Builders of small assembly and machine-tending cells need a pneumatic two-jaw parallel gripper with a long stroke, so that one set of fingers handles a family of parts. It is sold through dealers who want to stock a single version. That version must therefore bolt on from the front, base or back, take air on any of those faces, and let the user change its seals with hand tools. It works indoors in light dust, beside a guarded robot or handling machine. The host supplies the valve and the position switches.

| Need | Target or limit |
|---|---|
| Volume | 800 a year |
| Works cost | 240 euros at most |
| Stroke | 25.4 mm total, both jaws moving equally |
| Closing grip at 7 bar | 445 N total, fingers up to 114 mm long |
| Workpiece | 2.3 kg held by friction of 0.2, safety about 4 |
| Full stroke time | 0.5 s |
| Static load on the jaw pair | 2403 N pulling out, 4628 N pressing in, 59 N·m |
| Envelope, jaws open, without fingers and hoses | 145 × 55 × 75 mm |
| Mass | 1.0 kg |
| Supply and surroundings | dry air, 1.5 to 7 bar; 5 to 60 °C; M5 connection for purge air |
| Air ports | M5 to ISO 16030; on base and back 42 mm apart, the back pair 23 mm above the base |
| Front mounting | two M6 cap screws, 57.15 mm apart |
| Base mounting | four M5 on 38.1 × 31.75 mm; two 5 mm dowels, 50.8 mm apart, 8 mm forward of the middle |
| Back mounting | four M5 on 38.1 × 15.88 mm, centred 23 mm above the base; two 5 mm dowels, 76.2 mm apart, in line with the upper screws |
| Fingers | on jaw ends, four M5 on a 15.88 mm square; on top, two M6 19.05 mm apart and two 4 mm dowels 7.7 mm apart |
| Switches | two round magnetic, 4 mm |

The designer's answer:

**What each jaw has to carry**

Half the grip is 222.5 N per jaw. At a friction of 0.2, 445 N total holds 89 N, which is 3.9 times the weight of 2.3 kg. Statically, each jaw sees 1201 N outward from the body, 2314 N into it and 29.5 N·m. The worst position is fully open, with the least guide left in the body.

**One piston or two**

| Layout | At the brief's limits | Verdict |
|---|---|---|
| Two opposed pistons, racks and pinion | (222.5 + 25 N drag) / 0.7 MPa = 354 mm², a bore of 21 mm each | Fits, but doubles bores, pistons and caps, and adds gearing |
| One piston, two bell cranks | 12.7 mm at ±25° needs 15 mm arms | Pins press on slots along a line, in a dusty space |
| One piston, double wedge | One bore; sliding faces carry the force | Chosen |

The wedge is wide at the bottom. Rising, it opens the jaws; falling, it pulls them closed. T-heads in inclined slots make it drive both ways, and keep the jaws together in step.

**The ramp angle is a trade between grip and height**

With a 31.8 mm bore, a 9.94 mm shaft and 25 N of seal drag, the closing pull at 7 bar is 0.7 × 717 − 25 = 477 N. With greased faces at a friction of 0.08 (4.6°):

- 45° from the piston's axis: 477 / tan 49.6° = 406 N. Too little.
- 30°: the piston stroke grows to 22.3 mm, from 20.6 mm at 32°. Cylinder and jaw channel both grow by 1.7 mm, and the 74.4 mm height becomes 77.8 mm. Too tall.
- 37°: 477 / tan 41.6° = 538 N, less 0.08 × 477 = 38 N in the guides, leaves about 500 N on short fingers. The longest fingers tilt the jaws harder against their guides and grip with only 389 N, 56 N too little.
- 32°: 477 / tan 36.6° = 642 N, less 38 N in the guides, leaves about 600 N on short fingers. The longest grip with 389 × 642 / 538 = 464 N, or about 460 N since the jaws are taller too. Chosen, though it makes the gripper 7 mm taller than 37° would.

A 28 mm bore would pull only 352 N, and the longest fingers would grip with about 340 N. At 1.5 bar the chosen piston still has 82 N after drag.

**Driving the jaws without grinding their slots**

No grinding wheel gets into the jaws' 4 mm slots, so they are finished before hardening. The wedge's heads are 3.85 mm thick, and the 0.15 mm left takes up quench movement and plating. The piston stroke includes the crossing of this play, so each jaw is still driven 12.7 mm.

Closing puts (477 / 2) / sin 32° = 450 N on each head. Closed, it bears on two strips of 3.4 × 8.8 mm, at 7.5 MPa, or 15 MPa if one jaw takes the whole force.

One jaw may touch first and push the wedge sideways. The shaft runs in a 10 mm hole in the body, and a hardened 5 mm pin in the cover guides the wedge from above over its whole stroke.

**Guiding the jaws and holding them down**

Rail guides would add bought sets and ground seats to every gripper. The cost aim favours plain steel jaws, 24.7 × 28.4 mm, in a 24.8 × 28.5 mm channel under a screwed cover. Their cheeks reach past the wedge to within 0.4 mm of the middle. That leaves 48.6 mm of guide closed and 35.9 mm open.

Pulled outward when open, a jaw bears at the cover's end with about 1230 N, 10.9 mm beyond the outer screws. Each of the cover's two arms takes 615 N × 10.9 mm = 6.7 N·m on about 24 mm³ at the countersink, or 280 MPa. That is the yield of 6061-T6, so the cover is 7075-T6, which yields near 500 MPa.

Pressed in, a jaw bends the overhanging head: 2314 N × 21.3 mm on two 8.6 mm walls, counting only the 35 mm above the mounting counterbores, gives 14 MPa.

**Fitting ports, switches and magnet round the bore**

The cylinder's axis lies 2.8 mm behind the middle. The front wall becomes 7.9 mm thick, enough for ports 6.9 mm deep; the back wall is 2.3 mm beside the piston, with a hoop stress of 0.7 × 15.9 / 2.3 = 5 MPa. Behind the retaining ring's groove it thins to 0.8 mm, but no air pressure reaches there.

Drillings beside the bore serve the base and back ports, and 0.8 mm crescent slots join them to the chambers, clear of the piston seal's travel. The four unused ports are plugged.

A ring magnet on the piston trips the switches. It rises into a recess round the shaft's bearing, which saves height. There is no internal wiring; switches enter through slots in the cover, and hose fittings screw into the front.

**Pieces and processes for 800 a year**

A casting or a special extrusion would need tooling and still leave bore, channel and hole patterns to machine. Bar stock suits the volume.

| Piece | Material | Process | What it asks of the shape |
|---|---|---|---|
| Body | 7075-T6 | milled, hard anodised | features reached from outside faces |
| Cover | 7075-T6 | milled, hard anodised | flat plate with one 3 mm boss, blind pin seats |
| Jaw, 2 | 16MnCr5 | milled, hardened, guide faces ground, nickel plated | slot play |
| Wedge with shaft | 16MnCr5 | milled, turned, hardened, ground | wheel undercut at the shaft |
| Piston | 6061-T6 | turned, hard anodised | rim, grooves and pilot in one chucking |
| Cap | 6061-T6 | turned, anodised | round throughout |

Bought: three O-rings and a U-cup in nitrile, magnet, two retaining rings, three dowels, screws, plugs and a brass breather. The breather's M5 port also takes purge air.

**Assembly and seal changes**

1. Fit plugs, breather and U-cup to the body; press the pins into the cover.
2. Slide both jaws onto the wedge outside the body and lower the group into the channel.
3. Fit seals, magnet and circlip to the piston; insert it from the base and screw it to the shaft.
4. Fit the cap and its retaining ring.
5. Set the cover in place with its pins, which fit one way only, and tighten six M4 screws.

For service, any held part is first supported, and the host's air shut off and vented. The air that the closing line's check valve still holds above the piston is let out by its hand release, or it would shoot the piston out once unscrewed. Then the cap is drawn out by its knob. Piston and cap seals come out from the base; the jaws and wedge come out from above, and then the U-cup through the bore.

**Check against the brief**

| Target | Verdict |
|---|---|
| Volume | met: bar stock, no casting or extrusion tooling |
| Cost | not costed; served by plain guides, bar stock and catalogue seals, but the pieces have to be priced against the 240 euros before release |
| Stroke | met, 25.4 mm with slot play crossed |
| Grip | to be tested: estimates are 585 N on the pads, 535 N at 32 mm above them, 460 N at full length. That last is only 3% over at the guessed friction of 0.08, so it has to be tested with the longest fingers and the jaws nearly open, where the guide is shortest |
| Workpiece | to be tested with the grip: at full length 460 N × 0.2 = 92 N, a safety of 4.1 |
| Stroke time | to be tested; an uncovered 1.2 mm feed passes about 1.4 l/s of free air, so filling 16.4 cm³ to 7 bar takes about 0.09 s, but the closed piston's rim covers most of the opening feed at the start |
| Static loads | to be tested with jaws open; the bending sums above pass for pulling and pressing. Lengthways, the moment puts 29.5 N·m / 35.9 mm = 822 N on the cover's end, less than the pull's 1230 N; sideways it can load one arm of the cover more, which still has to be worked out |
| Envelope | met, 128 × 46 × 74.4 mm |
| Mass | met, about 0.96 kg, without pockets in the body |
| Supply, temperature | met: 82 N left at 1.5 bar; nitrile covers the range |
| Dust | to be tested |
| Seal changes | met: a blade, pliers and hex keys open the cap, piston and cover |
| Ports, mountings, fingers | met: ports 42 mm apart, mountings on 57.15, 38.1 × 31.75 and 38.1 × 15.88 mm, and finger screws on 15.88 and 19.05 mm are drawn as given |
| Switches | slots fit; switching to be tested |

These weak spots stay open:

- Grip depends on grease: at a friction of 0.10, the estimate at 32 mm falls to about 495 N, and at full length to about 415 N, which is too little. Unless the grease is proven to keep friction near 0.08, the bore has to grow to about 33 mm, which pulls 519 N and gives 415 × 519 / 477 = 452 N. The cap's retaining ring and the body's depth then have to grow too, as only 0.8 mm of wall is left behind the ring's groove.
- The wedge does not lock, so the part is released if air fails. The instructions demand that the host fits a pilot-operated check valve with a hand release in the closing line, right beside the gripper; how long the seals then hold the part has to be tested. The buyer must still be asked whether every host can fit this valve; if not, the gripper needs a spring or lock of its own.
- The end stops are metal to metal. The 1.2 mm feeds throttle the front ports only; on the base and back ports the host must throttle the stroke. The buyer has yet to agree to that, and the blow on the stops with fingers fitted has to be worked out.
- The cap ring's catalogue sizes need confirming before ordering.

I hold back the gripper's release until the costing, the open sums, the buyer's answers and the tests above are done, two tests first: how long the check valve and seals hold a part, because a falling part can injure someone, and whether the longest fingers reach 445 N.

design.py (build123d, millimetres) builds the pieces and their assembly, and ends with product, the parts list, where each made piece names the folder of its shop programs. Its other words: bodies: what moves as one, the first standing still; joins: how the copies of a body hold; joints: a tree, each at 0 in the pose drawn; stops: copies that meet at the end of a range; couples: gears, screws, belts and cables; order: each copy with the way it comes from, and how far; show: about six seconds of the product at work; stands: false if it is held, hung or bolted down; mounted: what a wall, door or bench holds; part_of: the larger machine; yearly: how many are made in a year; spec: the ratings, loads, sizes and flows of such a product; drives: what moves each axis; tools: tool points with their payload.

FILE: design.py
"""Pneumatic two-jaw parallel gripper with a double wedge: bore 31.8, stroke 25.4, drawn closed."""

import math

from build123d import *


# Threads: diameter -> pitch
PITCH = {4: 0.7, 5: 0.8, 6: 1.0}
DRILL_POINT = 140  # carbide drills
CHIP_ROOM = 0.7  # a pilot hole goes so much deeper than its reamer
LEAD = 0.3  # lead-in at small holes, and broken edges

# Motion
JAW_STROKE = 12.7
RAMP = 32  # from the piston's axis
SIN, COS, TAN = (f(math.radians(RAMP)) for f in (math.sin, math.cos, math.tan))
RAMP_PLAY = 0.15  # room for the T-slot to move in the quench, and for its plating
RAMP_TRAVEL = JAW_STROKE + RAMP_PLAY / COS  # along the jaws: a ramp crosses its play before its jaw follows
PISTON_STROKE = RAMP_TRAVEL / TAN

# Body, outside
LENGTH, DEPTH, HEIGHT = 98, 42, 68.2
CORNER = 0.7  # chamfer on the upright corners of head and cover
BLOCK_LENGTH = 59.6
HEAD_Z = 26.2  # where the sloping underside would meet the end face
HEAD_SLOPE, HEAD_RADIUS = 15, 9.5
FLANK_CHAMFER = 2.7  # along block, radius and slope, front and back
END_CHAMFER_Z = 28.9  # lower edge of the end face
ROOT_Z = HEAD_Z - (LENGTH - BLOCK_LENGTH) / 2 * math.tan(math.radians(HEAD_SLOPE))
CHANNEL_WIDTH, CHANNEL_DEPTH = 24.8, 28.5
FLOOR_Z = HEIGHT - CHANNEL_DEPTH

# C-slots for 4 mm round magnetic switches
SLOT_PITCH, SLOT_MOUTH, SLOT_CHAMFER = 21.6, 3.05, 1.6
SLOT_D, SLOT_INSET = 4.3, 3.6  # the round part behind the lips
SLOT_XS = (-SLOT_PITCH / 2, SLOT_PITCH / 2)

# Cross mounting, for M6 cap screws ISO 4762
CROSS_PITCH, CROSS_Z = 57.15, 28.1
CROSS_D, CROSS_CBORE_D, CROSS_CBORE_DEPTH = 6.6, 10.3, 7
CROSS_HOLES = [(-CROSS_PITCH / 2, CROSS_Z), (CROSS_PITCH / 2, CROSS_Z)]

# Base and back mounting: M5 threads and 5 H7 holes for ISO 8734 dowels
MOUNT_THREAD, MOUNT_DEPTH = 5, 8
MOUNT_PITCH, BASE_ROWS, BACK_ROWS, BACK_Z = 38.1, 31.75, 15.88, 23
MOUNT_DOWEL_D, MOUNT_DOWEL_DEPTH = 5, 6
BASE_DOWEL_PITCH, BASE_DOWEL_OFFSET, BACK_DOWEL_PITCH = 50.8, 8, 76.2
BASE_THREADS = [(i * MOUNT_PITCH / 2, j * BASE_ROWS / 2) for i in (-1, 1) for j in (-i, i)]
BASE_DOWELS = [(i * BASE_DOWEL_PITCH / 2, BASE_DOWEL_OFFSET) for i in (-1, 1)]
BACK_THREADS = [(i * MOUNT_PITCH / 2, BACK_Z + j * BACK_ROWS / 2) for i in (-1, 1) for j in (-i, i)]
BACK_DOWELS = [(i * BACK_DOWEL_PITCH / 2, BACK_Z + BACK_ROWS / 2) for i in (-1, 1)]

# Cylinder
AXIS_Y = 2.8  # its axis lies behind the jaws' middle, so that the front wall takes the ports
BORE, BORE_TOP = 31.8, 32.15
BORE_LEAD, BORE_LEAD_ANGLE = 0.7, 30  # a cone that leads the O-rings in and stops the cap
CAP_SEAT_D, CAP_GROOVE_D, CAP_GROOVE_WIDTH = 33.32, 34.77, 0.91  # for a light-duty retaining ring of flat wire, 1 5/16 in
CAP_CLIP_T, CAP_CLIP_WALL = 0.79, 2.36
CAP_GROOVE_Z = 2.2  # the lip is three groove depths thick, as the ring asks, and bears the air's pressure only
CAP_SEAT_DEPTH = CAP_GROOVE_Z + CAP_GROOVE_WIDTH
RECESS_D, BEARING_D, RECESS_RADIUS = 31, 17, 0.5  # a ring of room for the magnet, round the boss of the shaft's bearing
SHAFT_HOLE = 10  # it bears on 3.75 above the U-cup and on 1 below it
CUP_OD, CUP_HEIGHT, CUP_GROOVE_WIDTH, CUP_LAND = 13, 2.1, 2.5, 1  # for a miniature U-cup 10 x 13 x 2.1
CUP_GROOVE_Z = BORE_TOP + CUP_LAND

# Air ports, M5 x 0.8 to ISO 16030: 4.5 of full thread, for studs up to 4 long
PORT_THREAD, PORT_FULL_THREAD = 5, 4.5
TAP_LEAD = 1.5 * PITCH[PORT_THREAD]
PORT_THREAD_DEPTH = PORT_FULL_THREAD + TAP_LEAD
PORT_DEPTH = PORT_THREAD_DEPTH + TAP_LEAD  # 1 of wall stays between its floor and the bore
CLOSE_PORT, OPEN_PORT = (-2, 32.2), (2, 6.2)
FRONT_PORTS = [CLOSE_PORT, OPEN_PORT]
FEED_D, FEED_DEPTH, FEED_RISE = 1.2, 9, 1.4  # from the top of a port's floor into the bore, clear of the seals; it throttles the stroke
FEEDS = [(x, z + FEED_RISE) for x, z in FRONT_PORTS]
RISER_X, RISER_DEPTH = 21, BORE_TOP + 1  # on each side of the bore a drilling runs up from a base port
BASE_PORTS = [(i * RISER_X, -AXIS_Y) for i in (-1, 1)]
BACK_PORT_DEPTH, BACK_FEED_D, BACK_FEED_DEPTH = 7.6, 2.5, DEPTH / 2 - AXIS_Y  # each back port meets one of these drillings
BACK_PORTS = [(i * RISER_X, BACK_Z) for i in (-1, 1)]  # base and back are flat, as the seats of a manifold's O-rings lie in the host's plate
PLUG_LENGTH, PLUG_KEY, PLUG_SUNK = 5, 2.5, 0.2  # set screws, sealed with threadlocker
PLUG_THREAD_DEPTH = PLUG_SUNK + PLUG_LENGTH + TAP_LEAD  # a plug tightens in the thread's run-out
CRESCENT_D, CRESCENT_REACH, CRESCENT_WIDTH = 16, 20.5, 0.8  # slots from the bore to the drillings, too narrow to nip an O-ring
CRESCENTS = [(-1, BORE_TOP - CRESCENT_WIDTH), (1, 7)]  # side and lower edge: closing, opening
PURGE_PORT = (-35.5, 45.6)
PURGE_THREAD_DEPTH, PURGE_DEPTH, PURGE_FEED_D = 5.2, 6.5, 2.5
PURGE_GROOVE_WIDTH, PURGE_GROOVE_DEPTH = 2.5, 1.2  # in the channel's wall, past the jaw to the wedge's room
PURGE_GROOVE_Y = (CRESCENT_D - CHANNEL_WIDTH) / 2 - PURGE_GROOVE_DEPTH  # centre of its rounded ends

# Cover
COVER_T = 4.8
NOTCH_X, NOTCH_WIDTH, NOTCH_RADIUS = 22, 15.5, 5
COVER_SLOT_WIDTH, COVER_SLOT_CHAMFER = 4.7, 0.8
SCREW_PITCH, SCREW_ROWS = 38.1, 32.4
SCREW_D, SCREW_LENGTH, SCREW_HEAD_D, SCREW_RIM, SCREW_KEY = 4, 12, 8, 0.3, 2.5  # DIN 7991 M4 x 12
SCREW_SINK_D = 9
SCREW_HOLE, SCREW_THREAD_DEPTH = 4.5, 9
SCREW_Z = HEIGHT + COVER_T - (SCREW_SINK_D - SCREW_HEAD_D) / 2 + SCREW_RIM
COVER_SCREWS = [(i * j * SCREW_PITCH, j * SCREW_ROWS / 2) for j in (-1, 1) for i in (-1, 0, 1)]
DOWEL_D, DOWEL_LENGTH, DOWEL_HOLE_DEPTH = 3, 8, 5.5  # ISO 8734
COVER_DOWELS = [(-25, SCREW_ROWS / 2), (28, -SCREW_ROWS / 2)]  # uneven, so that the cover goes on one way only
DOWEL_SEAT_DEPTH, DOWEL_PRESSED = 4, 3.6  # each dowel's lead stops on the pilot hole's edge
GUIDE_D, GUIDE_LENGTH, GUIDE_FLAT = 5, 32, 0.3  # a hardened pin whose flat vents its seat and the wedge's bore
GUIDE_BOSS_D, GUIDE_BOSS_HEIGHT = 8, 3  # under the cover, round the pin's seat
GUIDE_PRESSED = 6.8  # the pin is pressed to the seat's floor while the cover lies on the press's table
REAMER_ROOM = 0.5  # so much of each seat in the cover stays as drilled
PIN_PRESS, PIN_SLIP = 0.02, 0.03  # reamers under and over the pins' size

# Jaw: x = 0 at its end face, z = 0 at its sole
JAW_PLAY = 0.1  # the coats take up half of it
JAW_WIDTH, JAW_HEIGHT = CHANNEL_WIDTH - JAW_PLAY, CHANNEL_DEPTH - JAW_PLAY
JAW_LENGTH = 50.9
JAW_X, JAW_Z = 51.3, FLOOR_Z + JAW_PLAY / 2
PAD_LENGTH, PAD_WIDTH, PAD_RADIUS, PAD_TOP = 28.2, 15, 5, 34.6
END_THREAD, END_PITCH = 5, 15.88  # finger face: 4 x M5
END_HOLES = [(i * END_PITCH / 2, JAW_HEIGHT / 2 + j * END_PITCH / 2) for i in (-1, 1) for j in (-i, i)]
PAD_THREAD, PAD_PITCH = 6, 19.05  # finger pad: 2 x M6 and 2 x 4 H7 for ISO 8734 dowels
PAD_DOWEL_D, PAD_DOWEL_PITCH = 4, 7.7
END_DEPTH, PAD_DEPTH, PAD_DOWEL_DEPTH = 9, 9, 5.5
PAD_THREADS = [((i * PAD_PITCH - PAD_LENGTH) / 2, 0) for i in (-1, 1)]
PAD_DOWELS = [(-PAD_LENGTH / 2, j * PAD_DOWEL_PITCH / 2) for j in (-1, 1)]
SCALLOP_LENGTH, SCALLOP_WIDTH, SCALLOP_DEPTH, SCALLOP_RADIUS = 2.8, 14.8, GUIDE_BOSS_HEIGHT + 0.3, 2.2  # in the ribs' upper ends, for the cover's boss

# Piston: z = 0 under its rim
PISTON_D, PISTON_LAND, PISTON_LEAD = BORE - 0.15, 0.9, 0.2  # its hard-anodised lands steady the shaft while the jaws are nearly closed
PISTON_RING, PISTON_GROOVE_D, PISTON_GROOVE_WIDTH = (28.3, 1.78), 28.7, 2.15  # O-ring AS568-024, squeezed 12 %
MAGNET_OD, MAGNET_ID, MAGNET_T = 30, 22, 2  # it gives 6 mT in the slots, and under 1 mT of the other sign
HUB_D, HUB_GROOVE_D, HUB_GROOVE_WIDTH, HUB_CLIP_T, HUB_END = 21.9, 21, 1.3, 1.2, 1.5  # for a DIN 471 circlip 22 x 1.2
HUB_BORE = BEARING_D + 1
PISTON_RIM = 2 * PISTON_LAND + PISTON_GROOVE_WIDTH
HUB_GROOVE_Z = PISTON_RIM + MAGNET_T
PISTON_HEIGHT = HUB_GROOVE_Z + HUB_GROOVE_WIDTH + HUB_END
NOSE_D, NOSE_LENGTH = 14, 4.4  # under the rim, round the screw's head
PILOT_DEPTH = 4
SHAFT_RING, SHAFT_GROOVE_D, SHAFT_GROOVE_WIDTH, SHAFT_GROOVE_INSET = (9.5, 1), 11.5, 1.3, 1  # O-ring in the pilot, between the two chambers, squeezed 20 %
SHAFT_GROOVE_Z = PISTON_RIM - SHAFT_GROOVE_INSET - SHAFT_GROOVE_WIDTH
BOLT_D, BOLT_LENGTH, BOLT_HEAD_D, BOLT_KEY = 5, 10, 11.2, 3  # ISO 10642 M5 x 10
BOLT_HOLE, BOLT_SINK_D, BOLT_THREAD_DEPTH, BOLT_CORE_DEPTH = 5.5, 11.6, 7.1, 8.3
END_GAP = 0.25  # the rim keeps so far from the cap and from the bore's end
PISTON_Z = BORE_TOP - END_GAP - PISTON_STROKE - PISTON_RIM
RECESS_TOP = PISTON_Z + PISTON_STROKE + PISTON_HEIGHT  # the hub stops on the recess's floor

# Cap: z = 0 where it bears on its ring
CAP_Z = CAP_GROOVE_Z + CAP_CLIP_T
CAP_FLANGE_D, CAP_FLANGE_T = 32.8, 0.3  # pushed into the bore's cone, it leaves the ring 0.15 to spare
CAP_D, CAP_RING_Z, CAP_LEAD = 31.7, 1.7, 0.2  # the groove starts 0.4 past the bore's cone
CAP_RING, CAP_RING_GROOVE_D, CAP_RING_GROOVE_WIDTH = (29, 1.5), 29.4, 1.85  # O-ring, squeezed 20 %
CAP_CONE_Z = CAP_FLANGE_T + (CAP_FLANGE_D - CAP_D) / 2 / math.tan(math.radians(BORE_LEAD_ANGLE))
CAP_HEIGHT = PISTON_Z - END_GAP - CAP_Z
CAP_POCKET_D, CAP_POCKET_DEPTH = NOSE_D + 1, NOSE_LENGTH + 0.1
KNOB_D, KNOB_HEIGHT, KNOB_NECK_D, KNOB_NECK = 23, 2.7, 20, 1.3  # pliers or two levers draw the cap out by it

# Wedge: z = 0 under its head
WEDGE_Z, WEDGE_HEIGHT, WEDGE_WIDTH, WEDGE_NECK = FLOOR_Z, 7.5, 18, 10  # the head lands on the channel's floor, so that no blow reaches the cap; it clears the cover by 0.4
RAMP_X, WEDGE_TIP_X = 27.8, 26.5  # where the outer ramp would meet the underside, and where it is cut short
SIDE_PLAY, NECK_PLAY = 0.4, 1.2  # room for the T-slot to move in the quench, and for its plating
ROOT_RADIUS = 0.5  # in the hardened grooves and pockets
TEE_SLOT, RIB_T, WEDGE_GROOVE = 4, 4.6, 5.1  # square to the ramp
TEE_T = TEE_SLOT - RAMP_PLAY
SLOT_FLOOR_X = RAMP_X + (WEDGE_Z - JAW_Z) * TAN + RAMP_PLAY / 2 / COS - JAW_X  # where the jaw's ramp meets its sole
SHAFT_D, SHAFT_LEAD, SHAFT_LEAD_ANGLE = SHAFT_HOLE - 0.06, 1, 20
SHAFT_LENGTH = WEDGE_Z - (PISTON_Z + PISTON_RIM - PILOT_DEPTH)
RELIEF_DEPTH, RELIEF_LENGTH, RELIEF_RADIUS, RELIEF_ANGLE = 0.2, 1, 0.4, 30  # a short undercut for the grinding wheel
GUIDE_BORE, GUIDE_BORE_DEPTH = GUIDE_D + 0.1, 28.1
BOSS_ROOM_D = GUIDE_BOSS_D + 0.6  # a counterbore for the cover's boss

# Bought breather
BREATHER_AF, BREATHER_HEX, BREATHER_HEIGHT, FILTER_D, FILTER_SUNK = 8, 3.4, 4, 6.4, 0.1
BREATHER_STUD, BREATHER_BORE, FILTER_T = 4, 2.5, 1.5

# The body's faces, each seen from outside
FRONT = Plane((0, -DEPTH / 2, 0), x_dir=(1, 0, 0), z_dir=(0, -1, 0))
BACK = Plane((0, DEPTH / 2, 0), x_dir=(-1, 0, 0), z_dir=(0, 1, 0))
BASE = Plane((0, 0, 0), x_dir=(1, 0, 0), z_dir=(0, 0, -1))
TOP = Plane.XY.offset(HEIGHT)
ON_FLOOR = (Align.CENTER, Align.CENTER, Align.MIN)


def point_length(d):
    return d / 2 / math.tan(math.radians(DRILL_POINT / 2))


def core_depth(d, depth):
    """Where there is room, a blind thread is drilled three pitches deeper than it is tapped."""
    return depth + 3 * PITCH[d]


def pilot(d):
    """The drill that goes before a reamer."""
    return round(d - 0.2, 1)


def turned(*profile):
    """A solid of revolution about z through (diameter, z) points."""
    with BuildPart() as solid:
        with BuildSketch(Plane.XZ):
            with BuildLine():
                Polyline([(d / 2, z) for d, z in profile], close=True)
            make_face()
        revolve(axis=Axis.Z)
    return solid.part


def hole(*steps, lead=0, flat=False):
    """The room of a hole that runs down from z = 0 in (diameter, depth) steps, and ends flat or in the drill's point."""
    profile, top = [(0, 0)] + [(steps[0][0] + 2 * lead, 0)] * bool(lead), lead
    for d, depth in steps:
        profile += [(d, -top), (d, -depth)]
        top = depth
    return turned(*profile, (0, -top - (0 if flat else point_length(d))))


def tapped(d, depth, drilled=None, flat=False):
    return hole((d, depth), (d - PITCH[d], drilled or core_depth(d, depth)), flat=flat)


def reamed(d, depth, lead=LEAD):
    return hole((d, depth), (pilot(d), depth + CHIP_ROOM), lead=lead)


def make_body():
    core = PORT_THREAD - PITCH[PORT_THREAD]
    back_port = hole((PORT_THREAD, PLUG_THREAD_DEPTH), (core, BACK_PORT_DEPTH), (BACK_FEED_D, BACK_FEED_DEPTH))
    purge = hole((PORT_THREAD, PURGE_THREAD_DEPTH), (core, PURGE_DEPTH), (PURGE_FEED_D, (DEPTH - CHANNEL_WIDTH) / 2), flat=True)
    mount = tapped(MOUNT_THREAD, MOUNT_DEPTH)
    mount_dowel = reamed(MOUNT_DOWEL_D, MOUNT_DOWEL_DEPTH)
    cylinder = turned(
        (0, 0), (CAP_SEAT_D + 2 * LEAD, 0), (CAP_SEAT_D, LEAD),
        (CAP_SEAT_D, CAP_GROOVE_Z), (CAP_GROOVE_D, CAP_GROOVE_Z), (CAP_GROOVE_D, CAP_SEAT_DEPTH),
        (BORE + 2 * BORE_LEAD, CAP_SEAT_DEPTH), (BORE, CAP_SEAT_DEPTH + BORE_LEAD / math.tan(math.radians(BORE_LEAD_ANGLE))), (BORE, BORE_TOP),
        (SHAFT_HOLE, BORE_TOP), (SHAFT_HOLE, CUP_GROOVE_Z), (CUP_OD, CUP_GROOVE_Z), (CUP_OD, CUP_GROOVE_Z + CUP_GROOVE_WIDTH), (SHAFT_HOLE, CUP_GROOVE_Z + CUP_GROOVE_WIDTH),
        (SHAFT_HOLE, FLOOR_Z - LEAD), (SHAFT_HOLE + 2 * LEAD, FLOOR_Z), (0, FLOOR_Z))
    with BuildPart() as body:
        # T-shaped outline with its chamfers
        with BuildSketch(Plane.XZ) as outline:
            with BuildLine():
                Polyline((0, 0), (BLOCK_LENGTH / 2, 0), (BLOCK_LENGTH / 2, ROOT_Z), (LENGTH / 2, HEAD_Z), (LENGTH / 2, HEIGHT), (0, HEIGHT))
                mirror(about=Plane.YZ)
            make_face()
            fillet(outline.vertices().filter_by_position(Axis.Y, ROOT_Z - 1, ROOT_Z + 1), HEAD_RADIUS)
        extrude(amount=DEPTH / 2, both=True)
        chamfer([e for e in body.edges().filter_by_position(Axis.Z, 1, HEAD_Z) if abs(e.center().Y) > 1], FLANK_CHAMFER)
        with BuildSketch(Plane.XZ):
            with Locations((-LENGTH / 2, END_CHAMFER_Z - HEAD_RADIUS), (LENGTH / 2, END_CHAMFER_Z - HEAD_RADIUS)):
                RegularPolygon(HEAD_RADIUS, 4)
        extrude(amount=DEPTH, both=True, mode=Mode.SUBTRACT)

        # Upright corners and switch slots
        with BuildSketch():
            with GridLocations(LENGTH, DEPTH, 2, 2):
                RegularPolygon(CORNER, 4)
            with Locations(*[(x, -DEPTH / 2) for x in SLOT_XS]):
                Rectangle(SLOT_MOUTH, 2 * SLOT_INSET)
                Trapezoid(SLOT_MOUTH + 2 * SLOT_CHAMFER, SLOT_CHAMFER, 45, align=(Align.CENTER, Align.MIN))
                with Locations((0, SLOT_INSET)):
                    Circle(SLOT_D / 2)
        extrude(amount=HEIGHT, mode=Mode.SUBTRACT)

        # Jaw channel, with a lead-in along its top
        with BuildSketch(Plane.YZ):
            with Locations((0, HEIGHT)):
                Rectangle(CHANNEL_WIDTH, 2 * CHANNEL_DEPTH)
                with GridLocations(CHANNEL_WIDTH, 0, 2, 1):
                    RegularPolygon(LEAD, 4)
        extrude(amount=LENGTH, both=True, mode=Mode.SUBTRACT)
        with BuildSketch(Plane.XY.offset(PURGE_PORT[1])):
            with Locations((PURGE_PORT[0] / 2, PURGE_GROOVE_Y)):
                SlotCenterToCenter(-PURGE_PORT[0], CRESCENT_D)
        extrude(amount=PURGE_GROOVE_WIDTH / 2, both=True, mode=Mode.SUBTRACT)

        # Cylinder, the recess in its end, and the ways from the two drillings into its chambers
        with Locations((0, AXIS_Y)):
            add(cylinder, mode=Mode.SUBTRACT)
        with BuildSketch(Plane.XZ.offset(-AXIS_Y)):
            with Locations((BEARING_D / 2, RECESS_TOP)):
                RectangleRounded((RECESS_D - BEARING_D) / 2, RECESS_TOP - PISTON_Z, RECESS_RADIUS, align=(Align.MIN, Align.MAX))
        revolve(axis=Axis((0, AXIS_Y, 0), (0, 0, 1)), mode=Mode.SUBTRACT)
        with Locations(*[(side * (CRESCENT_REACH - CRESCENT_D / 2), AXIS_Y, z) for side, z in CRESCENTS]):
            Cylinder(CRESCENT_D / 2, CRESCENT_WIDTH, align=ON_FLOOR, mode=Mode.SUBTRACT)

        # Holes, face by face
        for face, places, room in (
            (FRONT, CROSS_HOLES, hole((CROSS_CBORE_D, CROSS_CBORE_DEPTH), (CROSS_D, DEPTH))),
            (FRONT, FRONT_PORTS, tapped(PORT_THREAD, PORT_THREAD_DEPTH, PORT_DEPTH, flat=True)),
            (FRONT, FEEDS, hole((FEED_D, FEED_DEPTH))),
            (FRONT, [PURGE_PORT], purge),
            (BACK, BACK_PORTS, back_port),
            (BACK, BACK_THREADS, mount),
            (BACK, BACK_DOWELS, mount_dowel),
            (BASE, BASE_PORTS, tapped(PORT_THREAD, PLUG_THREAD_DEPTH, RISER_DEPTH)),
            (BASE, BASE_THREADS, mount),
            (BASE, BASE_DOWELS, mount_dowel),
            (TOP, COVER_SCREWS, tapped(SCREW_D, SCREW_THREAD_DEPTH)),
            (TOP, COVER_DOWELS, reamed(DOWEL_D + PIN_SLIP, DOWEL_HOLE_DEPTH)),
        ):
            with Locations(face), Locations(*places):
                add(room, mode=Mode.SUBTRACT)
    return body.part


def make_cover():
    with BuildPart() as cover:
        with BuildSketch() as plate:
            Rectangle(LENGTH, DEPTH)
            chamfer(plate.vertices(), CORNER)
            with GridLocations(LENGTH, 0, 2, 1):  # notches for the finger pads
                RectangleRounded(LENGTH - 2 * NOTCH_X, NOTCH_WIDTH, NOTCH_RADIUS, mode=Mode.SUBTRACT)
            with Locations(*[(x, -DEPTH / 2) for x in SLOT_XS]):  # the switches slide in through these
                SlotCenterToCenter(2 * SLOT_INSET, COVER_SLOT_WIDTH, rotation=90, mode=Mode.SUBTRACT)
                RegularPolygon(COVER_SLOT_WIDTH / 2 + COVER_SLOT_CHAMFER, 4, mode=Mode.SUBTRACT)
        extrude(amount=COVER_T)
        with Locations(Plane.XY.offset(COVER_T)), Locations(*COVER_SCREWS):
            CounterSinkHole(SCREW_HOLE / 2, SCREW_SINK_D / 2, counter_sink_angle=90)

        # Boss for the guide pin, and the blind seats of the three pins
        with Locations((0, AXIS_Y, -GUIDE_BOSS_HEIGHT)):
            Cylinder(GUIDE_BOSS_D / 2, GUIDE_BOSS_HEIGHT, align=ON_FLOOR)
        chamfer(cover.edges().sort_by(Axis.Z)[0], LEAD)
        for d, depth, places in ((DOWEL_D, DOWEL_SEAT_DEPTH, COVER_DOWELS), (GUIDE_D, GUIDE_PRESSED, [(0, AXIS_Y, -GUIDE_BOSS_HEIGHT)])):
            with Locations(*[Location(place, (180, 0, 0)) for place in places]):
                add(hole((d - PIN_PRESS, depth - REAMER_ROOM), (pilot(d), depth), lead=LEAD, flat=True), mode=Mode.SUBTRACT)
    return cover.part


def make_jaw():
    ramp = Plane((SLOT_FLOOR_X, 0, 0), x_dir=(0, -1, 0), z_dir=(SIN, 0, -COS))  # across the T-slot; its y points away from the floor
    with BuildPart() as jaw:
        # Bar and finger pad
        Box(JAW_LENGTH, JAW_WIDTH, JAW_HEIGHT, align=(Align.MAX, Align.CENTER, Align.MIN))
        with BuildSketch(Plane.XY.offset(JAW_HEIGHT)) as pad:
            Rectangle(PAD_LENGTH, PAD_WIDTH, align=(Align.MAX, Align.CENTER))
            fillet(pad.vertices().group_by(Axis.X)[0], PAD_RADIUS)
        extrude(amount=PAD_TOP - JAW_HEIGHT)
        long_edges = [e for e in jaw.edges().filter_by(Axis.X) if abs(e.center().Y) > PAD_WIDTH / 2 + 1]
        chamfer([*long_edges, *jaw.edges().group_by(Axis.Z)[-1], *jaw.edges().group_by(Axis.X)[-1]], LEAD)

        # Inclined T-slot: a pocket between the cheeks, with a rib on each
        with BuildSketch(ramp):
            Rectangle(WEDGE_WIDTH + SIDE_PLAY, TEE_SLOT, align=(Align.CENTER, Align.MIN))  # finished soft by a T-slot cutter, with square corners, as no wheel gets in
            Rectangle(WEDGE_NECK + NECK_PLAY, JAW_LENGTH, align=(Align.CENTER, Align.MIN))
            with Locations((0, TEE_SLOT + RIB_T)):
                RectangleRounded(WEDGE_WIDTH + SIDE_PLAY, JAW_LENGTH, ROOT_RADIUS, align=(Align.CENTER, Align.MIN))
        extrude(amount=JAW_LENGTH, both=True, mode=Mode.SUBTRACT)
        with BuildSketch(Plane.XY.offset(JAW_HEIGHT)):  # room for the cover's boss
            with Locations((-JAW_LENGTH, 0)):
                RectangleRounded(2 * SCALLOP_LENGTH, SCALLOP_WIDTH, SCALLOP_RADIUS)
        extrude(amount=-SCALLOP_DEPTH, mode=Mode.SUBTRACT)

        # Finger holes
        for face, places, room in (
            (Plane.YZ, END_HOLES, tapped(END_THREAD, END_DEPTH)),
            (Plane.XY.offset(PAD_TOP), PAD_THREADS, tapped(PAD_THREAD, PAD_DEPTH)),
            (Plane.XY.offset(PAD_TOP), PAD_DOWELS, reamed(PAD_DOWEL_D, PAD_DOWEL_DEPTH, LEAD / 2)),
        ):
            with Locations(face), Locations(*places):
                add(room, mode=Mode.SUBTRACT)
    return jaw.part


def ramp_x(z, inward=0):
    """Half the wedge's length at height z, on a line that lies so far inside its outer ramp."""
    return RAMP_X - z * TAN - inward / COS


def make_wedge():
    neck_d, bore_depth = SHAFT_D - 2 * RELIEF_DEPTH, GUIDE_BORE_DEPTH - GUIDE_BOSS_HEIGHT
    shaft = turned(
        (0, 0), (neck_d, 0), (neck_d, RELIEF_DEPTH / math.tan(math.radians(RELIEF_ANGLE)) - RELIEF_LENGTH), (SHAFT_D, -RELIEF_LENGTH),
        (SHAFT_D, SHAFT_LEAD - SHAFT_LENGTH), (SHAFT_D - 2 * SHAFT_LEAD * math.tan(math.radians(SHAFT_LEAD_ANGLE)), -SHAFT_LENGTH), (0, -SHAFT_LENGTH))
    with BuildPart() as wedge:
        # Head, with a groove behind each ramp on both sides
        with BuildSketch(Plane.XZ):
            with BuildLine():
                Polyline((0, 0), (WEDGE_TIP_X, 0), (WEDGE_TIP_X, (RAMP_X - WEDGE_TIP_X) / TAN), (ramp_x(WEDGE_HEIGHT), WEDGE_HEIGHT), (0, WEDGE_HEIGHT))
                mirror(about=Plane.YZ)
            make_face()
        extrude(amount=WEDGE_WIDTH / 2, both=True)
        chamfer([e for e in wedge.edges() if abs(e.center().Y) > 1 and e.center().Z > LEAD], LEAD)
        for side in (-1, 1):
            across = Plane((side * ramp_x(0, TEE_T + WEDGE_GROOVE / 2), 0, 0), x_dir=(0, 1, 0), z_dir=(side * SIN, 0, -COS))
            with BuildSketch(across):
                with GridLocations(WEDGE_NECK + WEDGE_WIDTH, 0, 2, 1):
                    RectangleRounded(WEDGE_WIDTH, WEDGE_GROOVE, ROOT_RADIUS)
            extrude(amount=2 * WEDGE_HEIGHT, both=True, mode=Mode.SUBTRACT)

        # Shaft, with an undercut for the grinding wheel and a lead-in for the U-cup
        with Locations((0, AXIS_Y)):
            add(shaft)
        fillet(wedge.edges().filter_by(GeomType.CIRCLE).sort_by(Axis.Z)[-1], RELIEF_RADIUS)

        # Bore for the guide dowel, thread for the piston screw
        with Locations((0, AXIS_Y, WEDGE_HEIGHT)):
            Hole(BOSS_ROOM_D / 2, GUIDE_BOSS_HEIGHT)
            with Locations((0, 0, -GUIDE_BOSS_HEIGHT)):
                add(hole((GUIDE_BORE, bore_depth), (pilot(GUIDE_D), bore_depth + CHIP_ROOM), lead=LEAD, flat=True), mode=Mode.SUBTRACT)
        with Locations(Location((0, AXIS_Y, -SHAFT_LENGTH), (180, 0, 0))):
            add(tapped(BOLT_D, BOLT_THREAD_DEPTH, BOLT_CORE_DEPTH, flat=True), mode=Mode.SUBTRACT)
    return wedge.part


def make_piston():
    with BuildPart() as piston:
        # Rim, hub for the magnet, nose for the screw
        Cylinder(PISTON_D / 2, PISTON_RIM, align=ON_FLOOR)
        Cylinder(HUB_D / 2, PISTON_HEIGHT, align=ON_FLOOR)
        with Locations(BASE):
            Cylinder(NOSE_D / 2, NOSE_LENGTH, align=ON_FLOOR)
        with Locations((0, 0, PISTON_HEIGHT)):  # room for the bearing's boss
            Hole(HUB_BORE / 2, PISTON_HEIGHT - PISTON_RIM)
        rims = piston.edges().filter_by(GeomType.CIRCLE)
        chamfer([*rims.group_by(SortBy.RADIUS)[-1], *rims.group_by(Axis.Z)[-1], *rims.group_by(Axis.Z)[0]], PISTON_LEAD)

        # Pilot for the shaft, with the groove of its O-ring
        with Locations((0, 0, PISTON_RIM)):
            add(hole((SHAFT_HOLE, PILOT_DEPTH), lead=LEAD, flat=True), mode=Mode.SUBTRACT)
        with Locations((0, 0, SHAFT_GROOVE_Z)):
            Cylinder(SHAFT_GROOVE_D / 2, SHAFT_GROOVE_WIDTH, align=ON_FLOOR, mode=Mode.SUBTRACT)

        # Grooves for the outer O-ring and the magnet's circlip, and the screw's hole
        with BuildSketch(Plane.XZ):
            for d, z, width in ((PISTON_GROOVE_D, PISTON_LAND, PISTON_GROOVE_WIDTH), (HUB_GROOVE_D, HUB_GROOVE_Z, HUB_GROOVE_WIDTH)):
                with Locations((d / 2, z)):
                    Rectangle(PISTON_D, width, align=Align.MIN)
        revolve(axis=Axis.Z, mode=Mode.SUBTRACT)
        with Locations(BASE.offset(NOSE_LENGTH)):
            CounterSinkHole(BOLT_HOLE / 2, BOLT_SINK_D / 2, counter_sink_angle=90)
    return piston.part


def make_cap():
    blank = turned((0, 0), (CAP_FLANGE_D, 0), (CAP_FLANGE_D, CAP_FLANGE_T), (CAP_D, CAP_CONE_Z), (CAP_D, CAP_HEIGHT), (0, CAP_HEIGHT))
    with BuildPart() as cap:
        add(blank)
        with Locations(BASE):
            Cylinder(KNOB_D / 2, KNOB_HEIGHT, align=ON_FLOOR)
        rims = cap.edges().filter_by(GeomType.CIRCLE).sort_by(Axis.Z)
        chamfer([rims[0], rims[-1]], CAP_LEAD)
        with BuildSketch(Plane.XZ):  # O-ring groove, and the neck behind the knob
            for d, z, width in ((CAP_RING_GROOVE_D, CAP_RING_Z, CAP_RING_GROOVE_WIDTH), (KNOB_NECK_D, -KNOB_NECK, KNOB_NECK)):
                with Locations((d / 2, z)):
                    Rectangle(CAP_D, width, align=Align.MIN)
        revolve(axis=Axis.Z, mode=Mode.SUBTRACT)
        with Locations((0, 0, CAP_HEIGHT)):  # room for the piston's nose
            Hole(CAP_POCKET_D / 2, CAP_POCKET_DEPTH)
    return cap.part


# Bought parts


def make_socket_screw(d, length, key, head_d=None, rim=0):
    """A countersunk screw, or without a head a set screw; the top face lies at z = 0."""
    tip = 0.1 * d
    head = [(head_d, 0)] * bool(rim) + [(head_d, -rim), (d, (d - head_d) / 2 - rim)] if head_d else [(d, 0)]
    with BuildPart() as screw:
        add(turned((0, 0), *head, (d, tip - length), (d - 2 * tip, -length), (0, -length)))
        with BuildSketch():
            RegularPolygon(key / 2, 6, major_radius=False)
        extrude(amount=-0.65 * key, mode=Mode.SUBTRACT)
    return screw.part


def make_dowel(d, length, flat=0):
    """The end with the lead, which is pressed in, lies at z = 0."""
    lead = d / 6
    with BuildPart() as pin:
        add(turned((0, 0), (d - 2 * lead * math.tan(math.radians(15)), 0), (d, lead), (d, length), (0, length)))
        fillet(pin.edges().sort_by(Axis.Z)[-1], 0.08 * d)
        if flat:
            with Locations((0, d - flat, 0)):
                Box(d, d, 3 * length, mode=Mode.SUBTRACT)
    return pin.part


def make_o_ring(bore, cord):
    with BuildPart() as ring:
        Torus((bore + cord) / 2, cord / 2)
    return ring.part


def make_u_cup():
    """The heel lies at z = 0 and the lips open to +z."""
    section = [(0.5, 0.55), (0.3, 1), (0.1, 1), (-0.08, 0.82), (0.05, 0.4), (0.05, 0), (0.95, 0), (0.95, 0.4), (1.08, 0.82), (0.9, 1), (0.7, 1)]
    return turned(*[(SHAFT_HOLE + across * (CUP_OD - SHAFT_HOLE), up * CUP_HEIGHT) for across, up in section])


def make_magnet():
    with BuildPart() as magnet:
        with BuildSketch():
            Circle(MAGNET_OD / 2)
            Circle(MAGNET_ID / 2, mode=Mode.SUBTRACT)
        extrude(amount=MAGNET_T)
        fillet(magnet.edges().filter_by(GeomType.CIRCLE), LEAD)
    return magnet.part


def make_cap_circlip(gap=4):
    outer = CAP_GROOVE_D / 2
    with BuildPart() as ring:
        with BuildSketch():
            Circle(outer)
            Circle(outer - CAP_CLIP_WALL, mode=Mode.SUBTRACT)
            Rectangle(gap, 2 * outer, align=(Align.CENTER, Align.MAX), mode=Mode.SUBTRACT)
            with Locations((gap / 2, -outer)):  # a notch for the blade that lifts it out
                Ellipse(gap / 2, 0.7 * CAP_CLIP_WALL, mode=Mode.SUBTRACT)
        extrude(amount=CAP_CLIP_T)
    return ring.part


def make_magnet_circlip(lug=4.2, wide=4, back=2.8, eye=2, gap=3.6):
    inner, across = HUB_GROOVE_D / 2, (gap + wide) / 2
    down = math.sqrt((inner + lug - eye) ** 2 - across**2)
    with BuildPart() as ring:
        with BuildSketch() as flat:
            with Locations((0, 0.2 * back)):
                Circle(inner + 0.8 * back)  # the ring thins towards its lugs
            with Locations((-across, -0.6 * inner), (across, -0.6 * inner)):
                Rectangle(wide, inner + lug, align=(Align.CENTER, Align.MAX))
            Circle(inner + lug, mode=Mode.INTERSECT)
            Circle(inner, mode=Mode.SUBTRACT)
            Rectangle(gap, inner + 2 * lug, align=(Align.CENTER, Align.MAX), mode=Mode.SUBTRACT)
            fillet(flat.vertices(), 0.15 * back)
            with Locations((-across, -down), (across, -down)):
                Circle(eye / 2, mode=Mode.SUBTRACT)  # for the pliers
        extrude(amount=HUB_CLIP_T)
    return ring.part


def make_breather():
    """The brass housing; its seat lies at z = 0."""
    collar_d, over_corners = BREATHER_AF - 0.1, BREATHER_AF + 1.4
    seat_z = BREATHER_HEIGHT - FILTER_SUNK - FILTER_T
    blank = turned(
        (BREATHER_BORE, -BREATHER_STUD), (PORT_THREAD - 1, -BREATHER_STUD), (PORT_THREAD, 0.5 - BREATHER_STUD), (PORT_THREAD, 0),
        (collar_d, 0), (over_corners, LEAD), (over_corners, BREATHER_HEX - LEAD), (collar_d, BREATHER_HEX),
        (collar_d, BREATHER_HEIGHT - LEAD), (collar_d - 0.5, BREATHER_HEIGHT), (FILTER_D, BREATHER_HEIGHT), (FILTER_D, seat_z),
        (FILTER_D - 1, seat_z), (BREATHER_BORE, seat_z - 1))
    with BuildPart() as breather:
        add(blank)
        with BuildSketch():
            RegularPolygon(BREATHER_AF / 2, 6, major_radius=False, rotation=30)
        extrude(amount=BREATHER_HEIGHT + BREATHER_STUD, both=True, mode=Mode.INTERSECT)
    return breather.part


def make_breather_filter():
    with BuildPart() as disc:
        with Locations((0, 0, BREATHER_HEIGHT - FILTER_SUNK - FILTER_T)):
            Cylinder(FILTER_D / 2, FILTER_T, align=ON_FLOOR)
    return disc.part


if __name__ == "__main__":
    jaw = make_jaw()
    cover_screw = make_socket_screw(SCREW_D, SCREW_LENGTH, SCREW_KEY, SCREW_HEAD_D, SCREW_RIM)
    plug = make_socket_screw(PORT_THREAD, PLUG_LENGTH, PLUG_KEY)
    dowel = make_dowel(DOWEL_D, DOWEL_LENGTH)
    purge_seat = FRONT.location * Pos(*PURGE_PORT)
    assembly = Compound(children=[
        Location() * make_body(),  # Body-1
        Pos(0, 0, HEIGHT) * make_cover(),  # Cover-1
        Rot(0, 0, 180) * Pos(JAW_X, 0, JAW_Z) * jaw,  # Jaw-1
        Pos(JAW_X, 0, JAW_Z) * jaw,  # Jaw-2
        Pos(0, 0, WEDGE_Z) * make_wedge(),  # Wedge-1
        Pos(0, AXIS_Y, PISTON_Z) * make_piston(),  # Piston-1
        Pos(0, AXIS_Y, PISTON_Z - NOSE_LENGTH + (BOLT_SINK_D - BOLT_HEAD_D) / 2) * Rot(180, 0, 0) * make_socket_screw(BOLT_D, BOLT_LENGTH, BOLT_KEY, BOLT_HEAD_D),  # Piston screw-1
        Pos(0, AXIS_Y, PISTON_Z + PISTON_RIM / 2) * make_o_ring(*PISTON_RING),  # Piston O-ring-1
        Pos(0, AXIS_Y, PISTON_Z + SHAFT_GROOVE_Z + SHAFT_GROOVE_WIDTH / 2) * make_o_ring(*SHAFT_RING),  # Shaft O-ring-1
        Pos(0, AXIS_Y, PISTON_Z + PISTON_RIM) * make_magnet(),  # Magnet-1
        Pos(0, AXIS_Y, PISTON_Z + HUB_GROOVE_Z) * make_magnet_circlip(),  # Magnet circlip-1
        Pos(0, AXIS_Y, CUP_GROOVE_Z + CUP_GROOVE_WIDTH) * Rot(180, 0, 0) * make_u_cup(),  # U-cup-1
        Pos(0, AXIS_Y, CAP_Z) * make_cap(),  # Cap-1
        Pos(0, AXIS_Y, CAP_Z + CAP_RING_Z + CAP_RING_GROOVE_WIDTH / 2) * make_o_ring(*CAP_RING),  # Cap O-ring-1
        Pos(0, AXIS_Y, CAP_GROOVE_Z) * make_cap_circlip(),  # Cap circlip-1
        Pos(0, AXIS_Y, HEIGHT - GUIDE_BOSS_HEIGHT + GUIDE_PRESSED) * Rot(180, 0, 0) * make_dowel(GUIDE_D, GUIDE_LENGTH, GUIDE_FLAT),  # Guide dowel-1
        *[Pos(x, y, HEIGHT + DOWEL_PRESSED) * Rot(180, 0, 0) * dowel for x, y in COVER_DOWELS],  # Cover dowel
        *[Pos(x, y, SCREW_Z) * cover_screw for x, y in COVER_SCREWS],  # Cover screw
        *[BACK.location * Pos(*place, -PLUG_SUNK) * plug for place in BACK_PORTS],  # Port plug
        *[BASE.location * Pos(*place, -PLUG_SUNK) * plug for place in BASE_PORTS],  # Port plug
        purge_seat * make_breather(),  # Breather-1
        purge_seat * make_breather_filter(),  # Breather filter-1
    ])


def thread(d, start, end):
    return [{"male": True, "d": d, "pitch": PITCH[d], "from": [0, 0, -start], "to": [0, 0, -end]}]


def copies(name, count):
    return [f"{name}-{k + 1}" for k in range(count)]


UP, DOWN = [0, 0, 1], [0, 0, -1]
JAW_AXIS_Z = FLOOR_Z + CHANNEL_DEPTH / 2
SUPPLY_BAR, GRIP, ACTUATION_S = 7, 445, 0.5
TENSION, COMPRESSION, MOMENT = 2403, 4628, 59  # N and N m, static, on the pair of jaws
FINGER_LENGTH = 114  # the longest that the user may fit
FINGER_X = JAW_X - PAD_LENGTH / 2
SEAL_DRAG = 25  # N, of the piston's O-ring and the U-cup
PUSH = round(SUPPLY_BAR / 10 * math.pi * BORE**2 / 4) - SEAL_DRAG  # opens the jaws
PULL = round(SUPPLY_BAR / 10 * math.pi * (BORE**2 - SHAFT_D**2) / 4) - SEAL_DRAG  # closes them
# Ramps and guides run in PTFE grease (friction 0.08): the closing grip is about 585 N on the pads, 535 N at 32 above them and 460 N with the longest fingers
ANODISED = "#8e8e48 hard anodised aluminium"
BREATHER = "breather vent M5, brass, hexagon 8, with sintered stainless filter disc"

product = {
    "name": "Pneumatic parallel gripper, double wedge, bore 31.8, stroke 25.4",
    "yearly": 800,
    "pieces": {
        "Body": {"folder": "body", "material": "aluminium 7075-T6", "finish": ANODISED},
        "Cover": {"folder": "cover", "material": "aluminium 7075-T6", "finish": ANODISED},
        "Jaw": {"folder": "jaw", "material": "case-hardening steel 16MnCr5", "finish": "satin nickel"},
        "Wedge": {"folder": "wedge", "material": "case-hardening steel 16MnCr5", "finish": "ground steel"},
        "Piston": {"folder": "piston", "material": "aluminium 6061-T6", "finish": ANODISED},
        "Cap": {"folder": "cap", "material": "aluminium 6061-T6", "finish": "clear anodised aluminium"},
        "Piston screw": {"bought": f"ISO10642 M{BOLT_D}x{BOLT_LENGTH}", "finish": "blackened steel"},
        "Piston O-ring": {"bought": "ORING {}x{}".format(*PISTON_RING), "material": "rubber NBR", "finish": "black rubber"},
        "Shaft O-ring": {"bought": "ORING {}x{}".format(*SHAFT_RING), "material": "rubber NBR", "finish": "black rubber"},
        "Cap O-ring": {"bought": "ORING {}x{}".format(*CAP_RING), "material": "rubber NBR", "finish": "black rubber"},
        "U-cup": {"bought": "pneumatic rod seal 10 x 13 x 2.1, miniature NBR U-cup, 10 bar", "material": "rubber NBR", "finish": "black rubber", "grams": 0.1},
        "Magnet": {"bought": "ring magnet 30 x 22 x 2, plastic-bonded neodymium, 0.6 T, magnetised along, 120 C", "material": "bonded neodymium magnet", "finish": "black paint", "grams": 3.9},
        "Magnet circlip": {"bought": "shaft circlip DIN 471 22 x 1.2, groove 21 x 1.3", "material": "spring steel", "finish": "blackened spring steel", "grams": 1.5},
        "Cap circlip": {"bought": "light-duty retaining ring of flat wire 0.79 x 2.36 for a 1 5/16 in bore, groove 34.77 x 0.91", "material": "spring steel", "finish": "blackened spring steel", "grams": 1.4},
        "Guide dowel": {"bought": "hardened dowel pin 5 m6 x 32 with air vent flat, steel", "material": "hardened steel, 60 HRC", "finish": "ground steel", "grams": 4.8},
        "Cover dowel": {"bought": "hardened dowel pin 3 m6 x 8, steel, ISO 8734", "material": "hardened steel, 60 HRC", "finish": "ground steel", "grams": 0.44},
        "Cover screw": {"bought": "countersunk socket screw DIN 7991 M4x12, 10.9", "material": "alloy steel", "finish": "#4a4d52 blackened steel", "grams": 1.3,
                        "threads": thread(SCREW_D, (SCREW_HEAD_D - SCREW_D) / 2 + SCREW_RIM, SCREW_LENGTH)},
        "Port plug": {"bought": f"ISO4026 M{PORT_THREAD}x{PLUG_LENGTH}", "finish": "blackened steel"},
        "Breather": {"bought": BREATHER, "material": "brass", "finish": "brass", "grams": 1.4, "threads": thread(PORT_THREAD, 0, BREATHER_STUD)},
        "Breather filter": {"bought": BREATHER, "material": "sintered stainless steel", "finish": "#9aa0a4 matt steel", "grams": 0.25},
    },
    "bodies": {
        "frame": ["Body-1"],
        "piston": ["Wedge-1", "Piston-1", "Piston screw-1", "Piston O-ring-1", "Shaft O-ring-1", "Magnet-1", "Magnet circlip-1"],
        "left jaw": ["Jaw-1"],
        "right jaw": ["Jaw-2"],
    },
    "joins": [
        *[[pin, "Cover-1", "press"] for pin in ["Guide dowel-1", *copies("Cover dowel", 2)]],
        # Both rings are sprung into their grooves
        ["Cap circlip-1", "Body-1", "snap"],
        ["Magnet circlip-1", "Piston-1", "snap"],
    ],
    "joints": [
        {"name": "piston", "type": "slide", "on": "frame", "moves": "piston", "at": [0, AXIS_Y, BORE_TOP], "axis": UP, "range": [0, PISTON_STROKE]},
        {"name": "left jaw", "type": "slide", "on": "frame", "moves": "left jaw", "at": [-LENGTH / 4, 0, JAW_AXIS_Z], "axis": [-1, 0, 0], "range": [0, RAMP_TRAVEL]},
        {"name": "right jaw", "type": "slide", "on": "frame", "moves": "right jaw", "at": [LENGTH / 4, 0, JAW_AXIS_Z], "axis": [1, 0, 0], "range": [0, RAMP_TRAVEL]},
    ],
    "stops": [
        {"joint": "piston", "at": 0, "between": ["Wedge-1", "Body-1"]},
        {"joint": "piston", "at": PISTON_STROKE, "between": ["Piston-1", "Body-1"]},
    ],
    # Each is a T-head of the wedge that slides in its jaw's inclined slot, and pushes or pulls it; there are no teeth
    "couples": [
        {"follows": "left jaw", "drive": "piston", "ratio": TAN, "between": ["Jaw-1", "Wedge-1"]},
        {"follows": "right jaw", "drive": "piston", "ratio": TAN, "between": ["Jaw-2", "Wedge-1"]},
    ],
    # Supply: air at 1.5 to 7 bar from the host's four-way valve, 14.8 cm3 to close, through the host's check valve, and 16.4 to open. The lower port opens the jaws and the upper one closes them.
    # There is no wiring inside: the magnet trips the user's switches in the front slots, and the host's stop circuit works the valve.
    "drives": [{"joint": "piston", "by": ["Body-1", "Piston-1"], "rated": PULL, "peak": PUSH, "speed": round(PISTON_STROKE / ACTUATION_S), "brake": False}],
    "tools": [{"on": "Jaw-2", "at": [FINGER_X, 0, JAW_Z + PAD_TOP], "payload_kg": 2.3}],
    "order": [
        {"put": ["Body-1"]},
        {"put": ["Port plug-1", "Port plug-2"], "from": [0, 1, 0], "travel": 10},
        {"put": ["Port plug-3", "Port plug-4"], "from": DOWN, "travel": 10},
        {"put": ["Breather-1", "Breather filter-1"], "from": [0, -1, 0], "travel": 10},
        {"put": ["U-cup-1"], "from": DOWN, "travel": 40},  # folded through the shaft hole into its groove
        {"group": "jaws", "steps": [
            {"put": ["Wedge-1"]},
            {"put": ["Jaw-1"], "from": [-SIN, 0, -COS], "travel": 40},
            {"put": ["Jaw-2"], "from": [SIN, 0, -COS], "travel": 40}]},
        {"put": ["@jaws"], "from": UP, "travel": 67},
        {"group": "piston", "steps": [
            {"put": ["Piston-1"]},
            {"put": ["Shaft O-ring-1"], "from": UP, "travel": 15},
            {"put": ["Magnet-1"], "from": UP, "travel": 10},
            {"put": ["Magnet circlip-1"], "from": UP, "travel": 10},
            {"put": ["Piston O-ring-1"], "from": DOWN, "travel": 10}]},
        {"put": ["@piston"], "from": DOWN, "travel": 25},
        {"put": ["Piston screw-1"], "from": DOWN, "travel": 25},
        {"group": "cap", "steps": [
            {"put": ["Cap-1"]},
            {"put": ["Cap O-ring-1"], "from": UP, "travel": 10}]},
        {"put": ["@cap"], "from": DOWN, "travel": 15},
        {"put": ["Cap circlip-1"], "from": DOWN, "travel": 10},
        {"group": "cover", "steps": [
            {"put": ["Cover-1"]},
            {"put": ["Guide dowel-1", *copies("Cover dowel", 2)], "from": DOWN, "travel": 10}]},
        {"put": ["@cover"], "from": UP, "travel": 35},
        {"put": copies("Cover screw", 6), "from": UP, "travel": 20},
    ],
    "show": [
        {"move": {"piston": PISTON_STROKE}, "seconds": 1.5},
        {"move": {"piston": 0}, "seconds": 1.5},
        {"move": {"piston": PISTON_STROKE}, "seconds": ACTUATION_S},
        {"move": {"piston": PISTON_STROKE}, "seconds": 1},
        {"move": {"piston": 0}, "seconds": ACTUATION_S},
        {"move": {"piston": 0}, "seconds": 1},
    ],
    "stands": False,
    "mounted": ["Body-1"],
    "part_of": "robot or handling machine",  # its guard keeps hands from the jaws and the cover's notches
    "spec": {
        "grams": 960,
        "size": [2 * JAW_X, DEPTH + BREATHER_HEIGHT, JAW_Z + PAD_TOP],
        "mates": [["Body-1", "M5"], ["Jaw-1", "M5"], ["Jaw-1", "M6"]],
        # Each jaw gives half the grip from half the piston's pull
        "work": [{"drive": "piston", "by": "fluid", "out": jaw, "travel": JAW_STROKE, "newtons": GRIP / 2, "rated": PULL / 2} for jaw in ("left jaw", "right jaw")],
        "loads": [
            {"in": "Body-1", "bar": SUPPLY_BAR},
            *[{"on": jaw, "newtons": newtons / 2, "way": way, "at": [side * FINGER_X, 0, JAW_Z + PAD_TOP]}
              for jaw, side in (("Jaw-1", -1), ("Jaw-2", 1)) for newtons, way in ((TENSION, UP), (COMPRESSION, DOWN))],
            # The rated moment, as a force at the tips of the longest fingers
            *[{"on": jaw, "newtons": round(500 * MOMENT / FINGER_LENGTH), "way": way, "at": [side * FINGER_X, 0, JAW_AXIS_Z + FINGER_LENGTH]}
              for jaw, side in (("Jaw-1", -1), ("Jaw-2", 1)) for way in ([side, 0, 0], [0, 1, 0])]],
        "flows": [
            {"of": "air", "bar": SUPPLY_BAR, "in": [OPEN_PORT[0], 1 - DEPTH / 2, OPEN_PORT[1]], "out": [0, AXIS_Y, PISTON_Z + PISTON_STROKE / 2], "open": {"piston": PISTON_STROKE}, "bore": FEED_D},
            {"of": "air", "bar": SUPPLY_BAR, "in": [CLOSE_PORT[0], 1 - DEPTH / 2, CLOSE_PORT[1]], "out": [0, AXIS_Y + BORE / 3, BORE_TOP - PISTON_STROKE / 2], "open": {"piston": 0}, "bore": FEED_D}],
    },
}
